**Hand-over note: magnetic wash station for 96-well plates**

I visited three assay laboratories that clean samples with magnetic beads. They wash by hand, lose beads and get uneven results. They want a bench wash station that holds the beads magnetically while it draws the liquid off and refills the wells. The same machine should also take filter plates, which are drained by vacuum through their floors.

**Plates (given)**
- SBS footprint 127.76 x 85.48 mm, 14.35 mm high, wells 9 mm apart and 6.8 mm wide.
- Well undersides 2.5 mm and well floors 3.7 mm above the plate's foot; skirt opening 75 x 111 mm.

**Work**
- Empty all 96 wells and refill them with 300 µl within 60 s.
- Leave at most 25 µl in a well, with the beads still there.
- Fill wells alike within 5 %.
- Filter plates: 50 to 150 mbar below room pressure. Changing over needs no tools.

**Handling**
- Bench space 400 wide, 420 deep, 200 high when closed, without hoses. One person carries it: 7.5 kg at most without the filter-plate equipment.
- If the wrong plate is loaded, nothing may press on it with more than 10 N in all, and the machine must notice and stop.
- People lean on it: 100 N on top of the wash head without damage.
- Opening it for cleaning takes one hand and at most 10 N, and it stays open.
- What touches the samples comes off and stands steam at 121 °C.
- It is wiped with ethanol. Spilt buffer must not reach the electrics. Supply is 230 V by a standard C14 lead.

**Business**
- 1,000 a year, factory cost up to 1,200 euros.
- The maker is a small laboratory-instrument firm with its own metal shop. Moulding tools are bought in, eight at most, and there is no money for press tools.

## Design

## What 60 seconds and 10 newtons ask for

A plate takes 96 x 0.3 = 28.8 ml. At 2 ml/s, filling uses 14.4 s and leaves 45 s for moving and drawing. The 10 N limit rules out pushing needles down with a motor. A 100 N hand on the head is the main structural load.

| Choice | Alternative | Why it loses |
|---|---|---|
| 8 wells at once, 12 stops | 1 well | 45 s / 96 leaves 0.47 s to move, dip, draw and rise |
| | 96 wells | 192 needles instead of 16, against the cost aim |
| | 12 wells, 8 stops | the plate lies crosswise, 42 mm wider: 363 + 42 = 405 mm, over 400 |
| Plate moves, head stays | head moves | hoses and needles travel over open wells |
| Head rests on its lift | head driven by a screw | a 0.26 N m motor on a 2 mm lead gives about 245 N at 30 % efficiency |
| One metering pump, split eightfold | eight metering pumps | eight drives, against the cost aim |

## A head that falls by its own weight

The head is an arm hinged at the rear. It rests on an 8 mm pin carried by a flange on a Tr8 x 2 spindle. The pin lies 123.5 mm from the hinge and the needles 193.5 mm, so 9 mm of lift gives 14 mm at the needles. They drift only 0.5 mm along the plate, in a 6.8 mm well.

If the needles land on something, the pin drops away and only the arm's weight presses, an estimated 4 N. The pin reaches only 0.6 mm past the beam of a light barrier in the arm. A landing is therefore seen 0.6 x 1.57 = 0.9 mm of needle travel later; with a barrier 1 mm deeper it would be 1.6 x 1.57 = 2.5 mm.

With 100 N on the head the pin carries 100 x 193.5 / 123.5 = 157 N, 46 mm outside the flange. That is 7.2 N m, or 143 MPa in a hardened pin. A 10 mm rod keeps the flange from turning and takes the tipping moment into an aluminium cross beam. The beam weighs 0.21 kg. A chassis bent from 3 mm sheet instead of 1.5 mm could do without it, but adds 119,000 mm² x 1.5 mm x 7.9 g/cm³ = 1.4 kg and takes the machine from 6.6 to 7.8 kg, over the limit.

Five disc springs press a hinge rib between nylon washers with 175 N. At a friction of 0.25 and a mean radius of 4.6 mm, two faces give 0.4 N m. This holds the arm above about 35 degrees; at 90 degrees it leans on a stop.

## Bringing each strip under the needles

The carrier travels 138 mm: 99 mm over the strips, 37 mm between the first strip and the loading place, and a little reserve. At the loading place the plate stands in front of the arm, and the priming tray lies under the needles.

One 8 mm bar guides the carrier through an open groove, and three acetal glides carry its other side. Two bars in closed bores would be stiffer, but then carriers could not be lifted off by hand.

A stepper turns an 18-tooth pinion, whose rack pulls a driver along the bar. The pull is 0.26 / 0.009 = 29 N. The driver is 28 mm long and pulled 33 mm off its axis, 30 mm to the side and 14 mm below, so it jams only above a friction of 28 / (2 x 33) = 0.42.

The nest is 86.2 x 128.4 mm, so a plate has up to 0.7 mm of play. A sprung lever pushes its corner against the opposite stops with about 1.6 N. A pin on the deck draws the lever back for loading.

## Beads at the sides, needle in the middle

A magnet under the middle of each well would gather beads where the needle draws. Instead, every well stands between two magnets: 84 of 4 x 5 mm, and 24 of 3 x 5 mm at the edges. They end 1.8 mm below the well floor, under 0.5 mm of closed aluminium. The suction needles stop 0.5 mm above the floor. A film that thick over a 6.8 mm well is 18 µl.

## One pump, eight equal streams

At 250 µl/s, water runs at 0.88 m/s through a 0.6 mm needle 10 mm long. The friction loss is 32 x 0.001 x 0.884 x 0.010 / 0.0006² = 790 Pa. The velocity head in the 4.2 mm gallery is about 10 Pa, so the needles govern the split. At the lowest washing position the dispensing needles still end above the plate.

The manifold is PPSU, which stands steam. Steam heat opens the needle seats by about 0.008 mm against a press fit of 0.02 mm. It comes off with two screws and two hoses.

## Wet side, dry side

The power supply, controller and stepper drives stand in the tower, on the right seen from the front, valves and pumps under the deck on the left. The valve bridge's leg is a wall between the valves and the controller board, and the floor on the wet side has drains. The keypad is one closed foil. A kerb at the hinge and collars round the bar posts hold spills on the deck. The vacuum couplings sit on a side bracket, clear of the raised arm.

## Pieces and processes at 1,000 a year

| Pieces | Material | Process and what it asks |
|---|---|---|
| Casing, tower top, arm, arm cover | PC-ABS V0 | moulding: 2.5 to 3 mm walls, draft, cored bosses |
| Priming tray; centring lever | PP; acetal | moulding: draft |
| Chassis, drive frame, valve bridge, rear panel, head plate | stainless 304 | laser and brake: bend radius of one thickness, clinch nuts |
| Carriers, hinge block | aluminium 6061-T6 | milling, anodising: round inside corners |
| Manifold; driver, lift flange, rack guide | PPSU; acetal | milling: galleries drilled from both ends |
| Bar, posts, rod, axle, centring pin | stainless 303 | turning; the bar is ground |
| Pinion; rack | brass; acetal | hobbing; tooth milling |
| Needles | stainless 316 | drawn tube, ground |

Motors, pumps, four valves, 24 V supply, mains inlet, light barriers, couplings and display are bought.

## Building from the floor up

1. Press in the nuts; fit board, supply, cross beam and lift rod.
2. Add the drive frame with its motors and rack, then the lift flange.
3. Add valve bridge, pumps, posts and rear panel; connect hoses and wires.
4. Lower the casing; fit hinge block, driver, bar and lift pin; close the tower.
5. Set the carrier on the bar.
6. Hang the finished arm on its axle and set the brake.

## Check against the brief

| Target | Verdict |
|---|---|
| SBS plate, 9 mm wells | met |
| 96 wells in 60 s | to be tested; filling takes 14.4 s |
| 25 µl left, beads kept | to be tested; 18 µl by geometry |
| Alike within 5 % | to be tested; depends on needle bores |
| 50 to 150 mbar | to be tested; the pump reaches 500, so the controller must hold it under 150 by the pressure sensor |
| Change without tools | met: carrier lifts off, hoses plug in |
| 400 x 420 x 200 mm | met: 363 x 378 x 180.5 |
| 7.5 kg | met: 6.6 |
| 10 N on a wrong plate | missed for plates over 18 mm high, which the transport can push against the needles with 29 N; needles landing from above press with about 4 N. A light barrier across the loading place, its beam just under 18 mm above the plate's foot, must keep the transport from starting with a taller plate; clear plates have to be tried. Its place has to be worked out, since the tower slopes below the beam at the front and the vacuum carrier's hoses sweep the deck's far side |
| Notice and stop | missed in the needles' last 0.9 mm, and when a tall plate meets them sideways. The lift pin only just covers the beam of the arm's own barrier; the least reach that works has to be tested, as too short a one stops the machine without cause. No reach closes the gap wholly: for that, the lift pin and head plate, both steel, must form an electric contact that opens as they part |
| 100 N on the head | missed during a wash, when the needles have 0.5 mm below them, and when the priming tray's rim passes 18.4 - 16 = 2.4 mm under them; otherwise to be tested; needles sink an estimated 4 mm |
| Open with 10 N, stays open | met: about 5.4 N at the front edge; holds at 90 degrees |
| Steam at 121 °C | to be tested on the press fits. The vacuum carrier's PVC hoses aren't shown to stand it and should become silicone. The suction and vacuum drain lines inside, their valves and the waste pump stay in the machine; the buyer has yet to say whether liquid drawn off still counts as sample |
| Ethanol, spills | to be tested, above all with splashes at the driver's slot in the tower wall, 5 mm above the deck, with the controller board below it inside |
| 230 V, C14 | met with bought units |
| Eight moulding tools, no press tools | met: six, and none for sheet metal; the keypad foil needs a small embossing form, the windows and the seal steel-rule dies |
| 1,200 euros | not costed; the single metering pump and laser-cut sheet serve it, but parts and labour have to be priced before release |

Weak spots that must go:
- The lift pin supports the arm 57 mm off its middle, so a leaning hand twists it and can put the needles on the well floors. Stops under both sides of the arm, set without tools just below each plate's washing depth, must catch it first; their stiffness has to be worked out, and they must clear the vacuum carrier's hoses. Priming now dips 1.6 mm deeper than washing and would land on the stops, so the priming tray's rim must rise by as much, and the lift must carry the needles over it by more than a leaning hand sinks them.
- Below about 35 degrees a released arm falls, slowed by the brake. A one-way damper on the hinge must spare a hand under the needles; how strong it can be without delaying the dips has to be tested.

Weak spots I accept:
- Needle depth must be set for each plate type.
- The raised arm needs 305 mm of height and 74 mm behind the machine.

I haven't drawn three changes into the model below: the barrier across the loading place, the stops and the damper. All three hold up its release: the damper for the user's hands, the others for the brief. So does the last 0.9 mm of needle travel, in which a landing goes unseen; the contact against it isn't drawn either.

design.py (build123d, millimetres) builds the pieces and their assembly, and ends with product, the parts list, where each made piece names the folder of its shop programs. Its other words: bodies: what moves as one, the first standing still; joins: how the copies of a body hold; joints: a tree, each at 0 in the pose drawn; after: joints that move first; holds_by: the pair that keeps a setting, or hand, or load; loose: taken away before the rest moves; stops: copies that meet at the end of a range; couples: gears, screws, belts and cables; followers: pushed along until they touch; springs: their two ends; cables: drawn only; order: each copy with the way it comes from, and how far; show: about six seconds of the product at work; comes_out: pulls right out; beside: lies by the product; yearly: how many are made in a year; spec: the ratings, loads, sizes and flows of such a product. Part 1 of 3:

FILE: design.py
"""Microplate strip washer with a magnetic and a vacuum carrier. The rear face lies at y = 0, the tower's outer side at x = 0."""
from itertools import product as grid
from math import acos, asin, atan, cos, degrees, pi, radians, sin, sqrt, tan

from build123d import *


X, Y, Z = Vector(1, 0, 0), Vector(0, 1, 0), Vector(0, 0, 1)
CUT = Mode.SUBTRACT
M3, PILOT = 3.4, 2.3  # clearance hole; core hole of a tapping screw
CLINCH = {3: 4.2, 4: 5.4}  # holes for self-clinching nuts and standoffs
THIN, THICK = 1.5, 2  # sheet

# Housing. An arc is its crest's y and z, and its radius.
WIDTH, DEPTH, TOWER_W, SKIRT_Z, DECK_Z = 275, 366, 124, 4, 76
WALL, SKIN, DRAFT, CORNER = 3, 2.5, 0.6, 5
ROOT_R, SHUT_OFF = 0.6, 3.5  # radius at the roots of ribs and bosses; lean of edges where the mould's halves shut on each other
TOWER_ARC, TOWER_SEAM = (78, 180.5, 470), (-10, 166, 520)
NOTCH, NOTCH_Y, LIP_Z = (155, 252.5), 36, 62
WINDOW = [(12, 0), (12, 152), (111, 152), (111, LIP_Z), (NOTCH[0], LIP_Z), (NOTCH[0], 80), (NOTCH[1], 80), (NOTCH[1], LIP_Z), (263, LIP_Z), (263, 0)]
TOP_X = TOWER_W / 2
PILLARS, PILLAR_H = [(258, 180), (258, 320), (TOP_X, 345)], 50
KERB_H, COLLAR_H, LAP_H, LAP_Y = 3, 1.5, 4, 250  # keep spills out of the notch, the posts' holes and the tower's seam

# Chassis and rear panel
FOOT_H = 8
FLOOR_Z = FOOT_H + THIN
FEET = [(24, 50), (260, 37), (24, 345), (258, 345)]
DRAINS = list(grid((162, 228), (60, 160)))  # in the wet bay's floor
PANEL_Y, PANEL_TABS = 4.7, [(30, 100), (155, 225)]
TOP_SCREW, LIP_SCREWS, BLOCK_SCREWS = (TOP_X, 157.5), [(132, 66), (258, 66)], [(163, 66), (209, 66)]
INLET, USB_X, DIN_X, PHONO_X = (44, 131.5), 23.5, 39, [54 + 13.2 * i for i in range(5)]
PORT_X, PORT_Z = [151 + 23 * i for i in range(4)], 50
GROMMETS, WASTE = [(132, 39), (132, 14)], (247, 18)
INLETS, SPARE_PORTS = [(x, PORT_Z) for x in PORT_X[:2]], [(x, PORT_Z) for x in PORT_X[2:]]
PANEL_STUD = (70, 100)  # its flush head lies under the rating label
SUPPLY, STUD, FUSE = (112, 96), (46, 90), (48, 128)  # y and z on the chassis's tall side
SIDE_X = 8
SUPPLY_HOLES = [(SUPPLY[0] + y, SUPPLY[1] + z) for y, z in grid((-37, 37), (-31, 31))]
PCB, BOARD_Z, BOARD_X, BOARD_Y = 1.6, 16, (13, 116), (6.5, 109)
BOARD_HOLES, SENSOR = list(grid((18, 111), (32, 104))), (98, 36)
SOCKET_Z, USB_Z = BOARD_Z + PCB + 7, BOARD_Z + PCB + 5.5
BRIDGE_X, BRIDGE_Y, BRIDGE_Z, VALVE_Y = (122, 254.5), (24, 106), 61, 92
BRIDGE_FEET = list(grid((132, 244.5), (31, 99)))
RISERS = [(171, 32), (185.5, 32), (208.5, 32)]  # where the cable and the hoses go up to the arm
VALVE_HOLES = [(x + d, VALVE_Y + d) for x in PORT_X for d in (-6, 6)]
DISPENSE_PUMP, WASTE_PUMP = (170.5, 205), (216.5, 205)
PUMP_HOLES = [(x + d, y) for x, y in (DISPENSE_PUMP, WASTE_PUMP) for d in (-10, 10)]
BRACKET_Y, BRACKET_TOP, BRACKET_END, BRACKET_RISE = (12, 60), 80, 363, 28
BRACKET_HOLES, COUPLINGS = [(262, 22), (262, 52)], [(310, 67), (340, 67)]

# Mains switch, about the rocker's pivot. Each pole has a sprung plunger that snaps over its contact blade.
ROCKER_Y, ROCKER_Z, ROCKER_TILT, ROCKER_HEEL = 9.5, 1, 9, (8.2, 2)
POLES, TRUNNION_D, TRUNNION_SPAN, SLEEVE_D, SLEEVE_L = (-2.8, 2.8), 1.6, 13, 4.2, 9.5
PLUNGER_D, PLUNGER_REACH, PLUNGER_TRAVEL = 3, 10, (-0.8, 0.2)  # the reach ends at the middle of its round nose
CLICK_SEAT, CLICK_L, CLICK_FREE, CLICK_WIRE = 1, 7.5, 12, 0.3  # the plunger's spring
BLADE_L, BLADE_W, BLADE_T, BLADE_TILT = 9, 4.6, 0.6, 20
BLADE_Z = -(PLUNGER_REACH * cos(radians(ROCKER_TILT + BLADE_TILT)) + PLUNGER_D / 2) / cos(radians(BLADE_TILT))
BLADE_END = BLADE_Z - BLADE_L / 2 * tan(radians(BLADE_TILT))
SWITCH = Pos(INLET[0], PANEL_Y - ROCKER_Z, INLET[1] + ROCKER_Y) * Rot(X=90)
ROCKER = SWITCH * Rot(Y=-ROCKER_TILT)

# Arm and wash head
ARM_X, ARM_W, ARM_L, ARM_EDGE_Z, HORN_Y, SEAM_GAP = 200, 148, 228, 121, 212, 0.4
ARM_ARC, ARM_EDGE, ARM_SEAM, FACET = (110, 180, 440), (102, 176.5, 425), (40, 158, 470), 18
PIVOT_Y, PIVOT_Z, AXLE_D, AXLE_L, EAR_R, EAR_W = 14.5, 92, 6, 120, 8.3, 8.5
ARM_Z, BLOCK_X = PIVOT_Z - PIVOT_Y, (NOTCH[0] + 0.5, NOTCH[1] - 0.5)
BLOCK_Y, BLOCK_BASE, BLOCK_TOP, BLOCK_HOLES = (PIVOT_Y - EAR_R, 25), 78, PIVOT_Z + 6.5, [(173, 17), (234.5, 17)]
AXLE_SCREW = (BLOCK_X[1] - EAR_W / 2, BLOCK_Y[1], PIVOT_Z)
WASHER_T, RIB_T, DISCS, DISC_H, DISC_T = 1.6, 1.9, 5, 0.7, 0.5  # the discs, 0.85 high when free, press with 175 N: a brake of 0.4 N m
BRAKE_X = BLOCK_X[0] - RIB_T - 3 * WASHER_T
AXLE_X, AXLE_GROOVE, AXLE_THREAD = BLOCK_X[1] + 5 - AXLE_L, (5, 0.75), 11
AXLE_CLIP = BLOCK_X[1] - AXLE_X - 0.05
HEAD_Z, GUARD_Z = 141, 125
HEAD_SCREWS, COVER_SCREWS = list(grid((ARM_X - 48, ARM_X + 48), (78, 122))), [(ARM_X - 63, 20), (ARM_X + 63, 20)]
GUARD_SCREWS, BUBBLE = [(ARM_X - 48, 63), (ARM_X + 48, 63), (ARM_X + 48, 146)], (ARM_X - 18, 166)
ARM_BOARD, ARM_BOARD_HOLES, ARM_POST, CONTACT_X = ((147, 168), (124, 180)), [(163, 138), (152, 175)], 14, 151
ARM_BOARD_Z = HEAD_Z + THICK - ARM_POST - PCB
CONTACT_H = 14  # the lift pin reaches 0.6 past the contact barrier's beam
PITCH, NEEDLE_Y, NEEDLE_GAP = 9, 208, 3
WELL_Y = NEEDLE_Y - 0.6  # a strip stops here, with both needles over its wells at every height
NEEDLE_SEAT, NEEDLE_D, NEEDLE_FEED = 2, 2.02, 1.3  # a needle is pressed home on the step between seat and feed hole
NEEDLES = [(i - 3.5) * PITCH for i in range(8)]
MANIFOLD_L, MANIFOLD_Y, MANIFOLD_H, GALLERY_D = 96, (-18, 7), 18, 4.2
PLUG_L, PORT_DEPTH, PORT_SEAL = 10, 11.2, 1
MANIFOLD_SCREWS, MANIFOLD_PINS = [(-39, -12), (39, -12)], [(-29, -12), (29, -8)]  # the pins fit one way round only
SUCTION = dict(gallery=(1.7, -5), port=18, y=0, d=1.6, bore=0.8, length=26, grip=5, top=-8.6)
DISPENSE = dict(gallery=(-4.7, -11), port=-18, y=-NEEDLE_GAP, d=1.2, bore=0.6, length=10, grip=4, top=-14)

# Drives
WEB_X, SHELF_Z, MOTOR_HOLES = 103, 72, list(grid((-15.5, 15.5), repeat=2))
FRAME_FEET = [(WEB_X + 13, y) for y in (148, 196, 244)]
MODULE, TEETH, PINION_Y, PINION_Z, RACK_X, RACK_W, RACK_H, RACK_GAPS = 1, 18, 216, 62, WEB_X + 10, 8, 12, range(-2, 46)
RACK_Z, HUB_D = PINION_Z + MODULE * TEETH / 2, 15
GUIDE_X, GUIDE_L, GUIDE_Z, GUIDE_SLOT = (WEB_X + THICK, 119.5), 16, (76, 91), (RACK_W + 0.3, RACK_Z - MODULE + RACK_H + 0.3)
GUIDE_HOLES = [(PINION_Y + y, 87) for y in (-4, 4)]
BAR_X, BAR_Z, BAR_D, BAR_Y = 143, 85, 8, (30, 362)
DRIVER_Y, DRIVER_L, DRIVER_H, DRIVER_T, DRIVER_LEAD, STROKE, NECK_D = 192, 28, 14, 6, 2, 138, 6
POSTS = [DRIVER_Y - STROKE - (DRIVER_L + NECK_D) / 2, DRIVER_Y + (DRIVER_L + NECK_D) / 2, 340]
POST_D, POST_SHOULDER, POST_TOP = 8, DECK_Z - WALL - FLOOR_Z, BAR_Z - BAR_D / 2 - FLOOR_Z
SPINDLE, LEAD, ROD, ROD_D = (WEB_X - 24, 157), 2, (WEB_X - 15, 127), 10
LIFT_Y, LIFT_Z, LIFT_D, FLANGE_Z, NUT_BORE = 138, 113, 8, (86, 125), 10.6
LIFT_UP, LIFT_WASH, LIFT_DOWN = 1, 9, 10  # at 9 the needles stand 0.5 over the wells' floors; at 10 both rows soak in the prime tray
NUT_HOLES = [(SPINDLE[0] + x, SPINDLE[1] + y) for x, y in ((8, 0), (0, 8), (-8, 0), (0, -8))]
ROD_FOOT, ROD_GROOVE, ROD_SEAT, ROD_CLIP = 12, (8, 1.05), FLANGE_Z[0] - LIFT_DOWN - FLOOR_Z, FLANGE_Z[1] + LIFT_UP - FLOOR_Z
LIFT_EYE, RACK_EYE, EYE_HOLES = (SPINDLE[0], 184), (246, RACK_Z + 5), (-10, 10)
BEAM_X, BEAM_W, BEAM_H, BEAM_HOLES = (14, 264), 20, 16, [(x, ROD[1]) for x in (22, 68, 116, 256)]

# Carriers, about the plate's middle at their underside
CARRIER = Vector(ARM_X, 294, BAR_Z - BAR_D / 2)
CARRIER_X, CARRIER_Y, CARRIER_H, NEST_Z = (-66, 56), (-100, 70), 13, 7
PLATE_W, PLATE_L, PLATE_H, WELL_BASE = 85.48, 127.76, 14.35, 2.5  # SBS plate
NEST_X, NEST_Y, LEAD_IN = (-43.4, 42.8), (-64.45, 63.95), 0.8  # SBS nest, 86.2 x 128.4
STRIPS = [(i - 5.5) * PITCH for i in range(12)]
ISLAND, ISLAND_Z, FINGERS = (74, 108), NEST_Z + WELL_BASE - 0.1, ((-51, 66), (-20, 20))  # the island enters an SBS skirt of 75 x 111
MAGNETS, EDGE_MAGNETS = list(grid([(i - 3) * PITCH for i in range(7)], STRIPS)), list(grid((-34.7, 34.7), STRIPS))  # like poles up
MAGNET_SEAT, EDGE_SEAT, MAGNET_TOP = 4.2, 3.1, ISLAND_Z - 0.5
TRAY_Y, TRAY_L, TRAY_W, TRAY_H = -85, 84, 24, 16
TRAY_SEAT = (TRAY_L + 0.4, TRAY_W + 0.4)
GLIDES, GROOVE_X, LINER_T, LINER_Y = [(51.5, y) for y in (-85, -15, 45)], BAR_X - ARM_X, 1, (-86, 69)
LEVER, LEVER_Z, LEVER_Y, LEVER_END, LEVER_SWING = (50, -70), (1.1, 4.1), (-71, -61.5), -47, 2.3
NOSE, NOSE_ANGLE, NOSE_HOLE, NOSE_HOLE_D, PIN = (-43.4, -65.2), 35, (-43.3, -63.8), 12, (43, -110)
SPRING_AT, SPRING_L, SPRING_FREE, SPRING_D, SPRING_WIRE = Vector(8, LEVER_Y[0], LEVER_Z[0] + 1.1), 12, 20, 4, 0.35
LEVER_STOP, POCKET_H = LEVER_Y[1] + (LEVER[0] - LEVER_END - 2) * sin(radians(LEVER_SWING)), LEVER_Z[1] + 0.3
POCKETS = [((-50, 62), (-78, LEVER_STOP)), ((34, 47.5), (-106, -70)), ((SPRING_AT.X - 5.2, SPRING_AT.X + 5.2), (SPRING_AT.Y - SPRING_L, -70))]  # for the lever, its tail and its spring
PIN_D, PIN_H, PIN_LAND, PIN_TIP, PIN_SHANK, GLIDE_D, GLIDE_H, GLIDE_STUD = 6, 4.5, 1.2, 1.8, 9.5, 6, CARRIER.Z - DECK_Z, 4.08
BASIN, BASIN_Z, FALL, GUTTER_W, GUTTER_Z = (70, 112), 3.8, 1, 7, 2  # the floor falls by 1 degree to a gutter along the drain's side
VACUUM_PORTS, VACUUM_Z, TAPPING_X = (-40, 10), GUTTER_Z + 1.5, 37.5  # the sensor's port and the drain
LAND, LAND_Z, SEAL_SEAT, FRONT_NOTCHES = ((-51.2, 64), (-70.2, 78)), NEST_Z + 1.6, (90.6, 132.8), [((x - 4.5, x + 4.5), (60, 76)) for x in (-12, 46)]
FRAME, FRAME_T, FRAME_LEAD, FRAME_SCREWS = (102, 139), 4, 1.5, list(grid((-47.8, 47.8), (-52, 52)))
NEST = (NEST_X[1] - NEST_X[0], NEST_Y[1] - NEST_Y[0])

# Keypad, about the middle of its plate's face, read with y up
PAD_Y, PAD_W, PAD_L, FOIL, PAD_POST = 187, 102, 76, 0.28, 10
PAD_TILT = degrees(asin((PAD_Y - TOWER_ARC[0]) / TOWER_ARC[2]))
PAD = Pos(TOP_X, TOWER_ARC[0], TOWER_ARC[1] - TOWER_ARC[2]) * Rot(X=-PAD_TILT) * Pos(Z=TOWER_ARC[2] - 2) * Rot(Z=180)
LCD_Y, KEY_Y, LAMP_Y, KEY_X, KEY_R = 15, -16, -8, [(i - 1.5) * 18 for i in range(4)], 9
LCD_HOLES, KEY_HOLES = list(grid((-37.5, 37.5), (LCD_Y - 15.5, LCD_Y + 15.5))), list(grid((-37.5, 37.5), (-8.5, -25.5)))
KEY_BOARD = (84, 26, -17)  # width, length, middle
KEY_TRAVEL, EMBOSS, LAMP_W = 0.25, 0.5, 7


def block(xs, ys, zs, mode=Mode.ADD):
    add(Solid.make_box(xs[1] - xs[0], ys[1] - ys[0], zs[1] - zs[0], Plane((xs[0], ys[0], zs[0]))), mode=mode)


def rods(d, starts, way, length, mode=Mode.ADD):
    add([Solid.make_cylinder(d / 2, length, Plane(start, z_dir=way)) for start in starts], mode=mode)


def holes(d, starts, way, length):
    rods(d, starts, way, length, CUT)


def level(points, z):
    return [(x, y, z) for x, y in points]


def about(middle, size):
    return middle - size / 2, middle + size / 2


def prism(xs, ys, zs, r=CORNER, inset=0, lean=DRAFT):
    """A block with round corners that narrows from the first z to the second."""
    base = Plane((sum(xs) / 2, sum(ys) / 2, zs[0]), x_dir=X, z_dir=Z * (zs[1] - zs[0]))
    with BuildPart() as body:
        with BuildSketch(base):
            plan = Rectangle(xs[1] - xs[0] - 2 * inset, ys[1] - ys[0] - 2 * inset)
            if r:
                fillet(plan.vertices(), max(r - inset, min(r, 2.5)))
        extrude(amount=abs(zs[1] - zs[0]))
        draft(body.faces().filter_by(lambda face: abs(face.normal_at().Z) < 0.5), base, lean)
    return body.part


def under(arc, inset=0):
    """All that lies under an arc of the side view."""
    y, z, r = arc
    return Solid.make_cylinder(r - inset, 500, Plane((-100, y, z - r), x_dir=-Z, z_dir=X))


def turned(*points):
    """A solid of revolution from (diameter, z) points."""
    with BuildPart() as body:
        with BuildSketch(Plane.XZ):
            Polygon(*[(d / 2, z) for d, z in points], align=None)
        revolve(axis=Axis.Z)
    return body.part


def boss(x, y, zs, d=7):
    return Solid.make_cone(d / 2 + abs(zs[1] - zs[0]) * tan(radians(DRAFT)), d / 2, abs(zs[1] - zs[0]), Plane((x, y, zs[0]), z_dir=Z * (zs[1] - zs[0])))


def roofed(solid, r):
    """The solid with the edges between its walls and its top rounded."""
    top = [edge for face in solid.faces() if face.normal_at().Z > 0.5 for edge in face.edges()]
    return solid.fillet(r, [edge for face in solid.faces() if abs(face.normal_at().Z) < 0.1 for edge in face.edges() if edge in top])


def sheet(plane, outline, t, rounded=(), r=3):
    """Flat metal behind the plane; the corners whose numbers are listed are rounded."""
    with BuildSketch() as flat:
        Polygon(*outline, align=None)
        if rounded:
            fillet([flat.vertices().sort_by_distance(outline[k])[0] for k in rounded], r)
    add(Solid.extrude(plane * flat.face(), plane.z_dir * -t))


def fold(a, b, up, t, angle=90):
    """A bend of inside radius t along the edge from a to b, with the sheet on its right seen from up. Gives the flange's plane."""
    plane, width = Plane(a, x_dir=Vector(b) - Vector(a), z_dir=up), (Vector(b) - Vector(a)).length
    edge = Face(Wire.make_polygon([(0, 0, 0), (width, 0, 0), (width, 0, -t), (0, 0, -t)]))
    add(Solid.revolve(plane * edge, angle, Axis(plane.from_local_coords((0, 0, t)), plane.x_dir)))
    return Plane(plane.location * Pos(Z=t) * Rot(X=angle) * Pos(Z=-t))


def flange(a, b, up, t, length, r=3):
    width = (Vector(b) - Vector(a)).length
    sheet(fold(a, b, up, t), [(0, 0), (width, 0), (width, length), (0, length)], t, (2, 3) if r else (), r)


def rectangle(xs, ys):
    return [(xs[0], ys[0]), (xs[1], ys[0]), (xs[1], ys[1]), (xs[0], ys[1])]


# ---- Mouldings

def tower_prism(inset=0, r=CORNER):
    return prism((0, TOWER_W), (0, DEPTH), (SKIRT_Z, 190), r, inset)


def deck_prism(inset=0):
    return prism((0, WIDTH), (0, DEPTH), (SKIRT_Z, DECK_Z - inset), inset=inset)


def below_tower_seam(inset=0):
    return under(TOWER_SEAM, inset) + Solid.make_box(300, 400, DECK_Z - inset, Plane((-10, -10, 0)))


def rear_window():
    with BuildPart() as window:
        with BuildSketch(Plane.XZ.offset(40)) as opening:
            Polygon(*WINDOW, align=None)
            fillet(opening.vertices().group_by(Axis.Y)[-1], 2)
        extrude(amount=40 + PANEL_Y + 1, dir=Y)
    return window.part


def wall_slots():
    """The driver's and the lift pin's ways through the tower's wall."""
    with BuildPart() as slots:
        with BuildSketch(Plane.YZ.offset(TOWER_W - 6)):
            with Locations((DRIVER_Y - STROKE / 2, BAR_Z)):
                RectangleRounded(STROKE + DRIVER_L + 3, DRIVER_T + 2, 1)
            with Locations((LIFT_Y, LIFT_Z + (LIFT_UP - LIFT_DOWN) / 2)):
                SlotOverall(LIFT_UP + LIFT_DOWN + LIFT_D + 2, LIFT_D + 2, rotation=90)
        extrude(amount=200)
    return slots.part


def bracket_notch():
    """The coupling bracket's way under the skirt."""
    return prism((WIDTH - 5, WIDTH + 40), (BRACKET_Y[0] + 3, BRACKET_Y[1] + 1), (FOOT_H + 2, 0), 0, lean=-SHUT_OFF)


def make_casing():
    lap = (tower_prism(SKIN + SEAM_GAP) & below_tower_seam(-LAP_H)).split(Plane.XZ.offset(-LAP_Y), Keep.BOTTOM)
    under_lap = (tower_prism(WALL) & below_tower_seam(WALL)).split(Plane.XZ.offset(WALL - LAP_Y), Keep.BOTTOM)
    with BuildPart() as casing:
        add([roofed(deck_prism(), 2), tower_prism()])
        fillet(casing.edges().sort_by_distance((TOWER_W, DEPTH / 2, DECK_Z))[0], WALL / 2)
        add(below_tower_seam(), mode=Mode.INTERSECT)
        add(lap)
        fillet(casing.edges(Select.NEW), ROOT_R)
        add([roofed(deck_prism(WALL), WALL / 3), roofed(under_lap, WALL / 3), tower_prism(WALL + 2)], mode=CUT)  # a larger radius would sink the deck's edge
        add([tower_prism(WALL).split(Plane.XZ.offset(-LAP_Y), Keep.TOP), rear_window(), wall_slots(), bracket_notch()], mode=CUT)
        block(NOTCH, (0, NOTCH_Y), (LIP_Z, DECK_Z + 1), CUT)
        for x, _ in LIP_SCREWS:  # pads that lie on the rear panel
            block(about(x, 8), (2, PANEL_Y), (LIP_Z, DECK_Z - 2))
        holes(M3, [(x, 0, z) for x, z in (TOP_SCREW, *LIP_SCREWS)], Y, PANEL_Y)
        add([boss(x, y, (DECK_Z - 2, FLOOR_Z + PILLAR_H), 8) for x, y in PILLARS[:2]])
        fillet(casing.edges(Select.NEW), ROOT_R)
        holes(4, level(PILLARS[:2], DECK_Z - WALL), -Z, 20)
        kerb = prism((NOTCH[0] - 2.2, NOTCH[1] + 2.2), (BLOCK_Y[1] - 2, NOTCH_Y + 2.2), (DECK_Z - 1, DECK_Z + KERB_H), 0)
        add(kerb - prism((NOTCH[0] - 0.2, NOTCH[1] + 0.2), (0, NOTCH_Y + 0.2), (DECK_Z + KERB_H, DECK_Z - 1), 0))
        add([boss(BAR_X, y, (DECK_Z - 1, DECK_Z + COLLAR_H), 10) for y in POSTS])
        holes(NECK_D + 0.5, [(BAR_X, y, DECK_Z + COLLAR_H) for y in POSTS], -Z, WALL + COLLAR_H)
        holes(4.2, [(CARRIER.X + PIN[0], CARRIER.Y + PIN[1], DECK_Z)], -Z, WALL)
    return casing.part


def pad_well(width, length, shift, depth):
    """An upright pocket on the keypad's outline, down to a floor parallel with the keypad."""
    middle = (PAD * Pos(0, shift, -THIN)).position
    well = prism(about(middle.X, width + 0.6), about(middle.Y, length * cos(radians(PAD_TILT)) + 0.6), (middle.Z + 25, middle.Z - 30), 3)
    return well.split(Plane(PAD * Pos(Z=-depth)), Keep.TOP)


def make_tower_top(drilled=True):
    inner, feet = under(TOWER_ARC, 1), []
    with BuildPart() as top:
        add(roofed(tower_prism() & under(TOWER_ARC), 2))
        add(roofed(tower_prism(SKIN, CORNER + 0.7) & under(TOWER_ARC, SKIN), SKIN / 2), mode=CUT)
        add(pad_well(PAD_W + 2 * SKIN, PAD_L + 2 * SKIN + 2, 0, THIN + SKIN) & inner)
        fillet(top.edges(Select.NEW), 1)
        for xs, (y, z) in grid(((2.8, 8), (TOWER_W - 8, TOWER_W - 2.8)), ((30, 160), (235, 100))):  # ribs that stand on the casing's rim and enter it
            mouth = about(TOP_X, TOWER_W - 2 * (WALL + 0.15 + (z + 6 - SKIRT_Z) * tan(radians(DRAFT))))
            rib = prism(xs, about(y, 2.4), (min(z + 54, 182), z), 0, lean=0.5) & inner
            feet += [rib - below_tower_seam(), rib & prism(mouth, about(y, 20), (z + 8, z - 1))]
            add(rib)
            fillet(top.edges(Select.NEW), ROOT_R)
        add([below_tower_seam(-SEAM_GAP), pad_well(PAD_W + 0.5, PAD_L + 1.8, 0.3, THIN), pad_well(87, 66, 2.2, 20)], mode=CUT)
        add(feet)
        lug = prism(about(TOP_X, 12), (PANEL_Y + 3.4, PANEL_Y + 6.4), (180, TOP_SCREW[1] - 6), 0)  # for the rear screw's tip
        add([lug & inner, boss(*PILLARS[2], (105, FLOOR_Z + PILLAR_H), 8) & inner])
        fillet(top.edges(Select.NEW), ROOT_R)
        if drilled:
            holes(M3, [(TOP_X, 0, TOP_SCREW[1])], Y, 15)
        holes(4, level(PILLARS[2:], FLOOR_Z + PILLAR_H), Z, 32)
    return top.part


def arm_prism(inset=0):
    return prism(about(ARM_X, ARM_W), (0, ARM_L), (ARM_Z, 190), inset=inset)


def below_arm(lift=0):
    """All that lies under the arm's lower edge."""
    with BuildPart() as below:
        with BuildSketch(Plane.YZ.offset(60)):
            with BuildLine():
                heel = ThreePointArc((1.3, PIVOT_Z - 5), (PIVOT_Y, ARM_Z + 0.1), (25, 82))
                sweep_up = Spline(heel @ 1, (53, 101), (100, 114), (170, ARM_EDGE_Z), tangents=((1, 1), (1, 0)))
                Polyline(sweep_up @ 1, (300, ARM_EDGE_Z), (300, 0), (-60, 0), (-60, PIVOT_Z - 5), heel @ 0)
            make_face()
        extrude(amount=280, dir=X)
    return Pos(Z=lift) * below.part


def arm_window():
    """Its upper edge is the stop of the raised arm."""
    return prism(NOTCH, (-40, 4.2), (PIVOT_Z + EAR_R, ARM_Z), 0, lean=-SHUT_OFF)


def beyond_horns(gap=0):
    """All that lies in front of the arm's two tips."""
    return Pos(50, HORN_Y + gap, ARM_EDGE_Z) * Rot(X=SHUT_OFF) * Solid.make_box(300, 100, 200, Plane((0, 0, -100)))


def make_arm(drilled=True):
    with BuildPart() as arm:
        add(arm_prism() & under(ARM_SEAM))
        add(roofed(arm_prism(SKIN) & under(ARM_SEAM, SKIN), SKIN / 2), mode=CUT)
        for x in (BLOCK_X[0] - WASHER_T - RIB_T / 2, BLOCK_X[0] + EAR_W + 1.2, BLOCK_X[1] - EAR_W - 1.2, BLOCK_X[1] + WASHER_T + RIB_T / 2):  # hinge ribs; the brake grips the first
            add(prism(about(x, 3), (0.5, 30), (160, PIVOT_Z - 7), 0, lean=0.5) & under(ARM_SEAM, 1) & arm_prism(1))
            fillet(arm.edges(Select.NEW), ROOT_R)
        add([boss(x, y, (165, HEAD_Z + THICK)) & under(ARM_SEAM, 1) for x, y in HEAD_SCREWS + COVER_SCREWS])
        fillet(arm.edges(Select.NEW), ROOT_R)
        add([below_arm(), arm_window(), beyond_horns()], mode=CUT)
        block(about(ARM_X, ARM_W - 20), (128, 240), (100, 200), CUT)
        if drilled:
            holes(AXLE_D + 0.1, [(TOWER_W, PIVOT_Y, PIVOT_Z)], X, WIDTH - TOWER_W)
        holes(3.2, level(HEAD_SCREWS + COVER_SCREWS, HEAD_Z), Z, 30)
    return arm.part


def scoop(inset=0):
    """The arrowhead sunk in the cover; on the outside its flanks blend into its floor."""
    with BuildPart() as arrow:
        for z, heel, waist, tip in ((166.2, (54, 0), (29, 69), 120), (184, (64, -12), (31, 100), 226)):
            with BuildSketch(Pos(ARM_X, 0, z - inset)):
                with BuildLine():
                    for side in (-1, 1):
                        ThreePointArc((side * (heel[0] + 0.6 * inset), heel[1]), (side * (waist[0] + 0.6 * inset), waist[1]), (0, tip + inset))
                    Line((-heel[0] - 0.6 * inset, heel[1]), (heel[0] + 0.6 * inset, heel[1]))
                make_face()
        loft(ruled=True)
        if not inset:
            fillet(arrow.faces().sort_by(Axis.Z)[0].edges().filter_by(GeomType.CIRCLE), SKIN / 2)
    return arrow.part


def crown(inset=0):
    """The cover's solid shape: an arched top with a facet along each side."""
    y, z, r = ARM_EDGE
    edge, rise = r - inset / cos(radians(FACET)), tan(radians(FACET))
    facets = turned((0, -80), (2 * (edge - 6 * rise), -80), (2 * (edge + 40 * rise), -34), (2 * (edge + 40 * rise), 34), (2 * (edge - 6 * rise), 80), (0, 80))
    return arm_prism(inset) & under(ARM_ARC, inset) & (Plane((ARM_X, y, z - r), x_dir=-Z, z_dir=X) * facets)


def below_cover(lift=0):
    horns = (under(ARM_SEAM, -SEAM_GAP - lift) & Solid.make_box(300, 360, 200, Plane((50, -60, 0)))) - beyond_horns(SEAM_GAP)
    return horns + Solid.make_box(300, 360, ARM_EDGE_Z + lift, Plane((50, -60, 0)))


def make_arm_cover():
    hollow = roofed(crown(SKIN) - scoop(SKIN), SKIN / 2)
    arrow = hollow.edges().filter_by_position(Axis.X, *about(ARM_X, ARM_W / 2)).sort_by(SortBy.LENGTH)[-2:]
    with BuildPart() as cover:
        add(roofed(crown(), 2))
        add([scoop(), hollow.fillet(1, arrow), below_cover()], mode=CUT)
        add([(boss(x, y, (180, 145)) & crown(1)) - under(ARM_SEAM) for x, y in HEAD_SCREWS + COVER_SCREWS])
        fillet(cover.edges(Select.NEW), ROOT_R)
        add([boss(x, y, (145, 180), PILOT - 0.5) & crown(2) for x, y in HEAD_SCREWS + COVER_SCREWS], mode=CUT)
    return cover.part


def make_prime_tray():
    with BuildPart() as tray:
        add(prism(about(0, TRAY_L), about(0, TRAY_W), (TRAY_H, 0), 4, lean=1))
        add(prism(about(0, TRAY_L), about(0, TRAY_W), (TRAY_H, 2), 4, 2, 1), mode=CUT)
        fillet(tray.edges().group_by(Axis.Z)[1], 1.5)
    return tray.part


def make_centring_lever():
    """The deck's pin pushes its cam 1.6 aside, as the carrier arrives or is set down, and the nose leaves the plate's corner.."""
    (z0, z1), (y0, y1), (x, y) = LEVER_Z, LEVER_Y, (PIN[0] + PIN_D / 2 - 0.05, PIN[1])
    with BuildPart() as nose:
        add(prism(about(0, 3), about(0, 5), (z1, CARRIER_H), 0.5))
        split(bisect_by=Plane(Pos(-0.2, 0, CARRIER_H) * Rot(Y=65)), keep=Keep.BOTTOM)  # lead-in for the plate
    with BuildPart() as lever:
        with BuildSketch(Plane.XY.offset(z0)) as plan:
            Polygon((LEVER_END, y1), (LEVER_END, y0), (37, y0), (37, y - 4), (51, y - 4), (51, y + 8), (46, y + 8), (46, -76), (55, -76), (55, y1), align=None)
            fillet(plan.vertices(), 2)
        extrude(amount=z1 - z0)
        with BuildSketch(Plane.XY.offset(z0)):
            Polygon((x, y + 1.5), (x, y - 3), (x + 3.5, y - 3), (x + 3.5, y + 7), (x + 2.3, y + 7), align=None)
        extrude(amount=0.5 - GLIDE_H - z0, taper=DRAFT)
        add(boss(-30, sum(LEVER_Y) / 2, (z0, 0.3 - GLIDE_H), 3.5))  # skid
        block(about(SPRING_AT.X, 2.2), (y0 - 9, y0), about(SPRING_AT.Z, 2.2))  # spigot in the spring
        add([Pos(*NOSE) * Rot(Z=NOSE_ANGLE) * nose.part, boss(*LEVER, (z1, CARRIER_H + 0.1), 5.7)])
        holes(PILOT, [(*LEVER, CARRIER_H + 1)], -Z, 11)
    return lever.part


# ---- Sheet metal

def make_chassis():
    t, (x0, x1), (y0, y1) = THIN, (SIDE_X + 2 * THIN, 267), (10, 357)
    with BuildPart() as chassis:
        sheet(Plane.XY.offset(FLOOR_Z), rectangle((x0, x1), (y0, y1)), t)
        flange((x1, y1 - 4, FLOOR_Z), (x1, 75, FLOOR_Z), Z, t, 12)
        flange((x0 + 4, y1, FLOOR_Z), (x1 - 4, y1, FLOOR_Z), Z, t, 12)
        side = fold((x0, 35, FLOOR_Z), (x0, y1 - 4, FLOOR_Z), Z, t)
        sheet(side, [(0, 0), (y1 - 39, 0), (y1 - 39, 12), (200, 12), (130, 128), (0, 128)], t, (2, 3, 4, 5))
        holes(CLINCH[3], level(FEET + BRACKET_HOLES + BOARD_HOLES, FOOT_H), Z, t)
        holes(M3, level(FLOOR_HOLES, FOOT_H), Z, t)
        holes(6, level(DRAINS, FOOT_H), Z, t)
        holes(M3, [(SIDE_X, y, z) for y, z in (*SUPPLY_HOLES, FUSE)], X, t)
        holes(4, [(SIDE_X, *STUD)], X, t)
        for y in range(250, 320, 10):  # air slots
            extrude(Face(Wire.make_polygon(level(rectangle((30, 85), (y, y + 3)), FOOT_H))), t, Z, mode=CUT)
    return chassis.part


def make_rear_panel():
    t, bend_z = THIN, FLOOR_Z + 2 * THIN
    notches = [point for a, b in PANEL_TABS for point in ((a - t, 7), (a - t, bend_z + 1), (a, bend_z + 1), (a, bend_z), (b, bend_z), (b, bend_z + 1), (b + t, bend_z + 1), (b + t, 7))]
    with BuildPart() as panel:
        sheet(Plane.XZ.offset(-PANEL_Y), [(8, 163), (8, 7), *notches, (267, 7), (267, DECK_Z - 4), (116, DECK_Z - 4), (116, 163)], t, (0, 1, -4, -3, -2, -1), 1)
        for a, b in PANEL_TABS:
            flange((a, PANEL_Y + t, bend_z), (b, PANEL_Y + t, bend_z), Y, t, 15)
        holes(CLINCH[3], level(PANEL_FEET, FLOOR_Z), Z, t)
        with BuildSketch(Plane.XZ.offset(-PANEL_Y)):
            with Locations(INLET):
                RectangleRounded(27.5, 34, 2)  # C14 inlet with switch
            with Locations((USB_X, USB_Z)):
                RectangleRounded(13, 12, 0.5)  # USB type B
            for d, places in ((CLINCH[3], [TOP_SCREW, *LIP_SCREWS]), (M3, BLOCK_SCREWS), (12.5, [(DIN_X, SOCKET_Z)]), (9.5, [(x, SOCKET_Z) for x in PHONO_X]),
                              (4, [PANEL_STUD]), (6.3, INLETS), (8, SPARE_PORTS + GROMMETS), (12, [WASTE])):
                with Locations(places):
                    Circle(d / 2)
        extrude(amount=-t, mode=CUT)
    return panel.part


def make_valve_bridge():
    """Its leg walls the valves off from the controller board.."""
    t, (y0, y1), low = THIN, BRIDGE_Y, FLOOR_Z + 2 * THIN
    x0, x1, under_z = BRIDGE_X[0] + 2 * t, BRIDGE_X[1] - 2 * t, BRIDGE_Z - t
    with BuildPart() as bridge:
        sheet(Plane.XY.offset(BRIDGE_Z), rectangle((x0, x1), (10, y1)), t, (0, 1))
        flange((x0, y1, under_z), (x0, y0, under_z), -Z, t, under_z - t - low, 0)
        flange((x1, y0, under_z), (x1, y1, under_z), -Z, t, under_z - t - low, 0)
        flange((x0 - t, y1, low), (x0 - t, y0, low), X, t, 12)
        flange((x1 + t, y0, low), (x1 + t, y1, low), -X, t, 12)
        holes(CLINCH[3], level(BRIDGE_FEET, FLOOR_Z), Z, t)
        holes(CLINCH[4], level(BLOCK_HOLES, under_z), Z, t)
        holes(M3, level(VALVE_HOLES, under_z), Z, t)
        holes(9, [(BAR_X, POSTS[0], under_z)], Z, t)
        holes(8, level(RISERS, under_z), Z, t)
    return bridge.part


def make_drive_frame():
    t, x, (y0, y1, step) = THICK, WEB_X + THICK, (115, 254, 191)
    low, shelf, heel, arch = FLOOR_Z + 2 * t, SHELF_Z - 2 * t, ROD[1] + BEAM_W / 2 + 1, FLOOR_Z + BEAM_H + 0.5
    with BuildPart() as frame:
        sheet(Plane.YZ.offset(x), [(heel, low), (y1, low), (y1, 92), (step + t, 92), (step + t, shelf - 1), (step, shelf - 1), (step, shelf), (y0, shelf), (y0, arch), (heel, arch)], t, (2, 3, 8), 2)
        flange((x, y1, low), (x, heel, low), X, t, 15)
        flange((WEB_X, step, shelf), (WEB_X, y0, shelf), -X, t, 44)
        holes(CLINCH[3], level(FRAME_FEET, FLOOR_Z), Z, t)
        holes(22.2, [(WEB_X, PINION_Y, PINION_Z)], X, t)  # NEMA 17
        holes(M3, [(WEB_X, y, z) for y, z in GUIDE_HOLES], X, t)
        holes(M3, [(WEB_X, PINION_Y + y, PINION_Z + z) for y, z in MOTOR_HOLES] + [(WEB_X, RACK_EYE[0], RACK_EYE[1] + z) for z in EYE_HOLES], X, t)
        holes(22.2, level([SPINDLE], SHELF_Z), -Z, t)
        holes(M3, level([(SPINDLE[0] + u, SPINDLE[1] + v) for u, v in MOTOR_HOLES] + [(LIFT_EYE[0] + u, LIFT_EYE[1]) for u in EYE_HOLES], SHELF_Z), -Z, t)
        holes(ROD_FOOT + 0.3, level([ROD], SHELF_Z), -Z, t)
    return frame.part


def on_manifold(points):
    return [(ARM_X + x, NEEDLE_Y + y) for x, y in points]


def make_head_plate():
    t, (x0, x1), (a, b), foot = THICK, about(ARM_X, 108), about(LIFT_Y + 2, 24), LIFT_Z + LIFT_D / 2
    with BuildPart() as plate:
        sheet(Plane.XY.offset(HEAD_Z + t), rectangle((x0, x1), (57, NEEDLE_Y + 7)), t, range(4))
        flange((x0, b, HEAD_Z), (x0, a, HEAD_Z), -Z, t, HEAD_Z - t - foot, 2)  # rests on the lift pin
        holes(M3, level(HEAD_SCREWS + [(BUBBLE[0] + x, BUBBLE[1]) for x in EYE_HOLES], HEAD_Z), Z, t)
        holes(CLINCH[3], level(GUARD_SCREWS + ARM_BOARD_HOLES + on_manifold(MANIFOLD_SCREWS), HEAD_Z), Z, t)
        first, second = on_manifold(MANIFOLD_PINS)
        holes(3.2, [(*first, HEAD_Z)], Z, t)
        with BuildSketch(Plane.XY.offset(HEAD_Z)), Locations(second):
            SlotOverall(4.2, 3.2)
        extrude(amount=t, mode=CUT)
    return plate.part


def make_guard():
    outline = [(-66, 44), (-46, 44), (-46, 56), (46, 56), (46, 44), (66, 44), (66, 152), (-28, 152), (-28, 132), (-44, 132), (-44, 118), (-66, 118)]
    with BuildPart() as guard:
        sheet(Plane((ARM_X, 0, GUARD_Z)), outline, THIN, range(len(outline)), 1.5)
        holes(M3, level(GUARD_SCREWS, GUARD_Z), -Z, THIN)
        with BuildSketch(Plane((ARM_X, 125, GUARD_Z))):
            SlotOverall(16, 6)
        extrude(amount=-THIN, mode=CUT)
    return guard.part


def make_coupling_bracket():
    t, y0, y1, knee = THICK, BRACKET_Y[0] + 2 * THICK, BRACKET_Y[1], WIDTH - 2
    with BuildPart() as bracket:
        sheet(Plane.XY.offset(FOOT_H), rectangle((254, knee), (y0, y1)), t, (0, 3), 5)
        holes(18, level(FEET[1:2], FOOT_H), -Z, t)
        block((250, FEET[1][0]), about(FEET[1][1], 18), (0, 10), CUT)
        holes(M3, level(BRACKET_HOLES, FOOT_H), -Z, t)
        slope = fold((knee, y1, FOOT_H), (knee, y0, FOOT_H), Z, t, BRACKET_RISE)
        sheet(slope, rectangle((0, y1 - y0), (0, 98)), t)
        a, b = (slope.from_local_coords((y1 - y0, s)) for s in (97, 12))
        wall = fold(a, b, slope.z_dir, t)
        (high, low), end = (wall.from_local_coords((s, 0)) for s in (0, (b - a).length)), BRACKET_END - 2 * t
        sheet(Plane.XZ.offset(-BRACKET_Y[0]), [(low.X, BRACKET_TOP), (low.X, low.Z), (high.X, high.Z), (high.X, high.Z + 2), (end, high.Z + 2), (end, BRACKET_TOP)], t, (0,), 5)
        flange((end, y0 - t, high.Z + 2), (end, y0 - t, BRACKET_TOP), Y, t, y1 - y0 - 2)
        holes(13.1, [(x, BRACKET_Y[0], z) for x, z in COUPLINGS], Y, t)
    return bracket.part


def triangle(radius, corner):
    with BuildSketch() as shape:
        RegularPolygon(radius, 3, rotation=90)
        fillet(shape.vertices(), corner)
    return shape.face()


def key_outline(grow):
    return triangle(KEY_R + 2 * grow, 1.5 + grow)


def key_domes(z):
    dome = Solid.make_loft([key_outline(0.4).outer_wire(), Pos(Z=EMBOSS) * key_outline(-0.6).outer_wire()], ruled=True)
    return [Pos(x, KEY_Y, z) * dome for x in KEY_X]


def make_keypad_plate():
    with BuildPart() as plate:
        with BuildSketch():
            RectangleRounded(PAD_W, PAD_L, 3)
            with Locations((0, LCD_Y)):
                RectangleRounded(68.2, 20.2, 1, mode=CUT)
            with Locations((0, LAMP_Y)):
                RectangleRounded(LAMP_W + 0.2, LAMP_W + 0.2, 1, mode=CUT)
            with Locations([(x, KEY_Y) for x in KEY_X]):
                add(key_outline(0.8), mode=CUT)
        extrude(amount=-THIN)
        holes(CLINCH[3], level(LCD_HOLES + KEY_HOLES, 0), -Z, THIN)
    return plate.part


def make_keypad_foil(embossed=True):
    """One closed membrane with four embossed keys; the two windows are glued all round under its openings."""
    with BuildPart() as foil:
        with BuildSketch():
            RectangleRounded(PAD_W, PAD_L, 3)
            with Locations((0, LCD_Y)):
                RectangleRounded(62, 14, 1, mode=CUT)
            add(Pos(0, LAMP_Y) * Rot(Z=180) * triangle(3.2, 1), mode=CUT)
        extrude(amount=FOIL)
        if embossed:
            add(key_domes(FOIL))
            add(key_domes(0), mode=CUT)
    return foil.part


def pane(width, length):
    with BuildPart() as window:
        with BuildSketch():
            RectangleRounded(width, length, 1)
        extrude(amount=-THIN)
    return window.part


def make_display_window():
    return pane(68, 20)


def make_lamp_window():
    return pane(LAMP_W, LAMP_W)


def make_carrier_seal():
    """Silicone of 20 Shore A; the frames squeeze its margin by a fifth."""
    with BuildPart() as seal:
        with BuildSketch():
            RectangleRounded(SEAL_SEAT[0] - 0.8, SEAL_SEAT[1] - 0.8, 3)
            RectangleRounded(78, 118, 4, mode=CUT)
        extrude(amount=THICK)
    return seal.part


def make_locating_frame(milled=True):
    """Two of them form an SBS nest, with room for fingers between them."""
    with BuildPart() as frame:
        with BuildSketch():
            RectangleRounded(*FRAME, 4)
            RectangleRounded(*NEST, 1.5, mode=CUT)
        extrude(amount=FRAME_T)
        if milled:
            chamfer(frame.faces().sort_by(Axis.Z)[-1].inner_wires()[0].edges(), FRAME_LEAD)
            with Locations(level(FRAME_SCREWS, FRAME_T)):
                CounterSinkHole(1.35, 2.5, counter_sink_angle=90)
        split(bisect_by=Plane.XZ.offset(-FINGERS[1][1]), keep=Keep.BOTTOM)
    return frame.part


def make_controller_board():
    with BuildPart() as board:
        block(BOARD_X, BOARD_Y, (0, PCB))
        holes(3.2, level(BOARD_HOLES, 0), Z, PCB)
        holes(2.3, [(x, PANEL_Y + 10.25, 0) for x in about(USB_X, 12)], Z, PCB)  # legs of the USB socket
    return board.part


def make_sensor_board():
    """Its light barrier straddles the lift pin, which uncovers the beam when the needles land on something or the arm is raised."""
    with BuildPart() as board:
        block(*ARM_BOARD, (0, PCB))
        holes(3.2, level(ARM_BOARD_HOLES, 0), Z, PCB)
    return board.part


def make_key_board():
    with BuildPart() as board:
        block(about(0, KEY_BOARD[0]), about(KEY_BOARD[2], KEY_BOARD[1]), (0, PCB))
        holes(2.7, level(KEY_HOLES, 0), Z, PCB)
    return board.part


# ---- Milled pieces

def make_hinge_block():
    with BuildPart() as hinge:
        block(BLOCK_X, BLOCK_Y, (BRIDGE_Z, BLOCK_TOP))
        block((BLOCK_X[0] + EAR_W, BLOCK_X[1] - EAR_W), BLOCK_Y, (BLOCK_BASE, BLOCK_TOP), CUT)
        holes(AXLE_D + 0.04, [(BLOCK_X[0], PIVOT_Y, PIVOT_Z)], X, 100)
        holes(3, [AXLE_SCREW], -Y, BLOCK_Y[1] - PIVOT_Y)
        holes(4.5, level(BLOCK_HOLES, BLOCK_BASE), -Z, 20)
        holes(3, [(x, BLOCK_Y[0], z) for x, z in BLOCK_SCREWS], Y, 8)
    return hinge.part

def make_manifold():
    """About the middle of the suction row on its top face."""
    with BuildPart() as manifold:
        block(about(0, MANIFOLD_L), MANIFOLD_Y, (-MANIFOLD_H, 0))
        for row in (SUCTION, DISPENSE):
            y, z = row["gallery"]
            holes(GALLERY_D, [(-MANIFOLD_L / 2, y, z)], X, MANIFOLD_L)
            holes(5, [(-MANIFOLD_L / 2, y, z), (MANIFOLD_L / 2 - PORT_DEPTH, y, z)], X, PORT_DEPTH)
            holes(5, [(row["port"], MANIFOLD_Y[0], z)], Y, PORT_DEPTH)
            holes(GALLERY_D, [(row["port"], MANIFOLD_Y[0], z)], Y, y - MANIFOLD_Y[0])
            holes(NEEDLE_FEED, [(x, row["y"], z) for x in NEEDLES], -Z, MANIFOLD_H)
            holes(NEEDLE_SEAT, [(x, row["y"], row["top"]) for x in NEEDLES], -Z, MANIFOLD_H)
        holes(M3, level(MANIFOLD_SCREWS, 0), -Z, MANIFOLD_H)
        holes(3, level(MANIFOLD_PINS, 0), -Z, 6.5)
    return manifold.part


def make_driver():
    """About the guide bar's axis."""
    with BuildPart() as driver:
        with BuildSketch(Plane.XZ) as side:
            RectangleRounded(16, DRIVER_H, 0.8)
            with Locations((RACK_X - BAR_X - RACK_W / 2, 0)):
                Rectangle(BAR_X - RACK_X, DRIVER_T, align=(Align.MIN, Align.CENTER))
            fillet(side.vertices().filter_by(lambda v: abs(v.X + 8) < 0.01 and abs(v.Y) < 3.1), 3.1)
            Circle(BAR_D / 2 + 0.03, mode=CUT)
        extrude(amount=DRIVER_L / 2, both=True)
        for end in (-1, 1):  # lead-ins for the carrier's notch
            split(bisect_by=Plane((0, end * DRIVER_L / 2, DRIVER_H / 2 - DRIVER_LEAD), z_dir=(0, end, 1)), keep=Keep.BOTTOM)
        holes(M3, [(RACK_X - BAR_X, y, -5) for y in (-5, 5)], Z, 10)
    return driver.part


def make_rack_guide():
    """It straddles the rack over the pinion, and keeps it in line and in mesh.."""
    with BuildPart() as guide:
        block(GUIDE_X, about(PINION_Y, GUIDE_L), GUIDE_Z)
        block(about(RACK_X, GUIDE_SLOT[0]), about(PINION_Y, GUIDE_L), (GUIDE_Z[0], GUIDE_SLOT[1]), CUT)
        holes(3, [(GUIDE_X[0], y, z) for y, z in GUIDE_HOLES], X, 9)
    return guide.part


def make_lift_flange():
    (a, b), (z0, z1), x0, x1 = about(LIFT_EYE[0], 8), FLANGE_Z, SPINDLE[0] - 13, ROD[0] + 9
    with BuildPart() as lifter:
        with BuildSketch(Plane.XY.offset(z0)) as plan:
            Polygon((x0, 132), (x0 + 14, 118), (x1, 118), (x1, 155), (b, 175), (b, 188), (a, 188), (a, 175), (x0, 163), align=None)  # the tongue breaks the light beam
            fillet(plan.vertices().group_by(Axis.Y)[-2], 8)
        extrude(amount=z1 - z0)
        holes(ROD_D + 0.05, [(*ROD, z0)], Z, z1 - z0)
        holes(NUT_BORE, [(*SPINDLE, z0)], Z, z1 - z0)
        holes(3, level(NUT_HOLES, z1), -Z, 8)
        holes(LIFT_D + 0.05, [(x0, LIFT_Y, LIFT_Z)], X, x1 - x0)
        holes(4, [(ROD[0] - 6, LIFT_Y, z1)], -Z, z1 - LIFT_Z)
    return lifter.part


def pocket(xs, ys, zs, r=3.1):
    with BuildSketch() as plan:
        RectangleRounded(xs[1] - xs[0], ys[1] - ys[0], r)
    return Solid.extrude(Pos(sum(xs) / 2, sum(ys) / 2, zs[0]) * plan.face(), Z * (zs[1] - zs[0]))


def carrier_outline():
    (x0, x1), (y0, y1), (a, b) = CARRIER_X, CARRIER_Y, about(DRIVER_Y - CARRIER.Y, DRIVER_L + 0.1)
    with BuildSketch() as plan:
        Polygon((x0, a - 6), (-40, a - 6), (-40, y0), (x1, y0), (x1, y1), (x0, y1), (x0, b), (-45.5, b), (-45.5, a), (x0, a), align=None)
        fillet(plan.vertices().filter_by(lambda v: v.X > x0 or v.Y > 0), 3.5)
    return plan.face()


def carrier_blank():
    """What both carriers share. An open groove in place of a bore lets them lift off the bar."""
    with BuildPart() as blank:
        extrude(carrier_outline(), CARRIER_H, Z)
        block(about(GROOVE_X, BAR_D + 0.1), (-130, 80), (0, BAR_D + LINER_T), CUT)
        with BuildSketch(Plane.XY.offset(NEST_Z)), Locations((0, TRAY_Y)):
            RectangleRounded(*TRAY_SEAT, 4)
        extrude(amount=CARRIER_H, mode=CUT)
        holes(4, level(GLIDES, 0), Z, 5)
    return blank.part


def make_magnetic_carrier():
    """The magnets are glued in from below, under the island's closed face. A plate with low wells stands on that face."""
    with BuildPart() as carrier:
        add(carrier_blank())
        block(NEST_X, NEST_Y, (NEST_Z, CARRIER_H), CUT)
        holes(6, level(rectangle(NEST_X, NEST_Y), NEST_Z), Z, CARRIER_H)
        with BuildSketch(Plane.XY.offset(CARRIER_H)), Locations((sum(NEST_X) / 2, sum(NEST_Y) / 2)):
            Rectangle(NEST[0] + 2 * LEAD_IN, NEST[1] + 2 * LEAD_IN)
        extrude(amount=-LEAD_IN, taper=45, mode=CUT)
        add(pocket(*FINGERS, (NEST_Z, CARRIER_H), 4), mode=CUT)  # room for fingers at the plate's long sides
        with BuildSketch(Plane.XY.offset(NEST_Z)):
            RectangleRounded(*ISLAND, 3)
        extrude(amount=ISLAND_Z - NEST_Z)
        holes(MAGNET_SEAT, level(MAGNETS, 0), Z, MAGNET_TOP)
        holes(EDGE_SEAT, level(EDGE_MAGNETS, 0), Z, MAGNET_TOP)
        holes(6, [(*LEVER, 0)], Z, CARRIER_H)
        holes(NOSE_HOLE_D, [(*NOSE_HOLE, 0)], Z, CARRIER_H)
        add([pocket(xs, ys, (0, POCKET_H)) for xs, ys in POCKETS], mode=CUT)
    return carrier.part


def make_vacuum_carrier():
    """The drain leaves level with the gutter's floor; the sensor's tapping opens on the ledge, 5 above it."""
    xs, ys = about(0, BASIN[0]), about(0, BASIN[1])
    sense, drain = [(CARRIER_X[1], y, VACUUM_Z) for y in VACUUM_PORTS]
    with BuildPart() as carrier:
        add(carrier_blank())
        add(pocket(*LAND, (LAND_Z, CARRIER_H)), mode=CUT)
        add(pocket(about(0, SEAL_SEAT[0]), about(0, SEAL_SEAT[1]), (NEST_Z, CARRIER_H)), mode=CUT)
        add(pocket(xs, ys, (0, CARRIER_H)).split(Plane(Pos(xs[0], 0, BASIN_Z) * Rot(Y=FALL)), Keep.TOP), mode=CUT)
        add(pocket((xs[1] - GUTTER_W, xs[1]), ys, (GUTTER_Z, CARRIER_H)), mode=CUT)
        add([pocket(*notch, (0, 2)) for notch in FRONT_NOTCHES], mode=CUT)
        holes(5, [sense, drain], -X, PORT_DEPTH)
        holes(4.2, [sense, drain], -X, PORT_DEPTH + 2)
        holes(3, [drain], -X, CARRIER_X[1] - xs[1])
        holes(2, [sense], -X, CARRIER_X[1] - TAPPING_X)
        holes(2.5, [(TAPPING_X, VACUUM_PORTS[0], GUTTER_Z)], Z, NEST_Z)
        holes(2.5, level(FRAME_SCREWS, LAND_Z), -Z, 5)
    return carrier.part


# ---- Turned and sawn pieces

def make_guide_bar():
    length = BAR_Y[1] - BAR_Y[0]
    with BuildPart() as bar:
        add(turned((0, 0), (BAR_D - 1, 0), (BAR_D, 0.5), (BAR_D, length - 0.5), (BAR_D - 1, length), (0, length)))
        holes(2.7, [(0, -5, y - BAR_Y[0]) for y in POSTS], Y, 10)
        holes(4.8, [(0, -5, y - BAR_Y[0]) for y in POSTS], Y, 4.5)
    return bar.part


def make_slide_liner():
    """It bears on the guide bar, in the roof of a carrier's groove.."""
    with BuildPart() as liner:
        block(about(0, BAR_D), LINER_Y, (0, LINER_T))
    return liner.part


def make_cross_beam():
    """It stiffens the floor under the lift, and holds the lift rod upright.."""
    with BuildPart() as beam:
        block(BEAM_X, about(ROD[1], BEAM_W), (0, BEAM_H))
        holes(ROD_FOOT + 0.03, level([ROD], 0), Z, BEAM_H)
        holes(3, level(BEAM_HOLES, 0), Z, 6)
    return beam.part


def make_axle():
    """Threaded at one end for the brake's nut; at the other a clip bears on the hinge block."""
    (root, wide), clip = AXLE_GROOVE, AXLE_CLIP
    return turned((0, 0), (AXLE_D - 1.4, 0), (AXLE_D, 0.7), (AXLE_D, clip), (root, clip), (root, clip + wide), (AXLE_D, clip + wide), (AXLE_D, AXLE_L - 0.5), (AXLE_D - 1, AXLE_L), (0, AXLE_L))


def make_bar_post():
    """Its shoulder carries the deck."""
    return turned((0, 6), (3, 6), (3, 0), (POST_D - 0.6, 0), (POST_D, 0.3), (POST_D, POST_SHOULDER), (NECK_D, POST_SHOULDER), (NECK_D, POST_TOP - 0.3),
                  (NECK_D - 0.6, POST_TOP), (2.5, POST_TOP), (2.5, POST_TOP - 6.5), (0, POST_TOP - 6.5))


def make_lift_rod():
    """It stands in the cross beam, which takes the lift pin's moment.."""
    root, wide = ROD_GROOVE
    return turned((0, 6), (3, 6), (3, 0), (ROD_FOOT, 0), (ROD_FOOT, ROD_SEAT), (ROD_D, ROD_SEAT), (ROD_D, ROD_CLIP), (root, ROD_CLIP), (root, ROD_CLIP + wide),
                  (ROD_D, ROD_CLIP + wide), (ROD_D, ROD_CLIP + 3.5), (ROD_D - 1, ROD_CLIP + 4), (0, ROD_CLIP + 4))


def make_centring_pin():
    return turned((0, -PIN_SHANK), (3, -PIN_SHANK), (4, 0.5 - PIN_SHANK), (4, -1.4), (3, -1.4), (3, 0), (PIN_D, 0), (PIN_D, PIN_LAND), (PIN_TIP, PIN_H), (0, PIN_H))
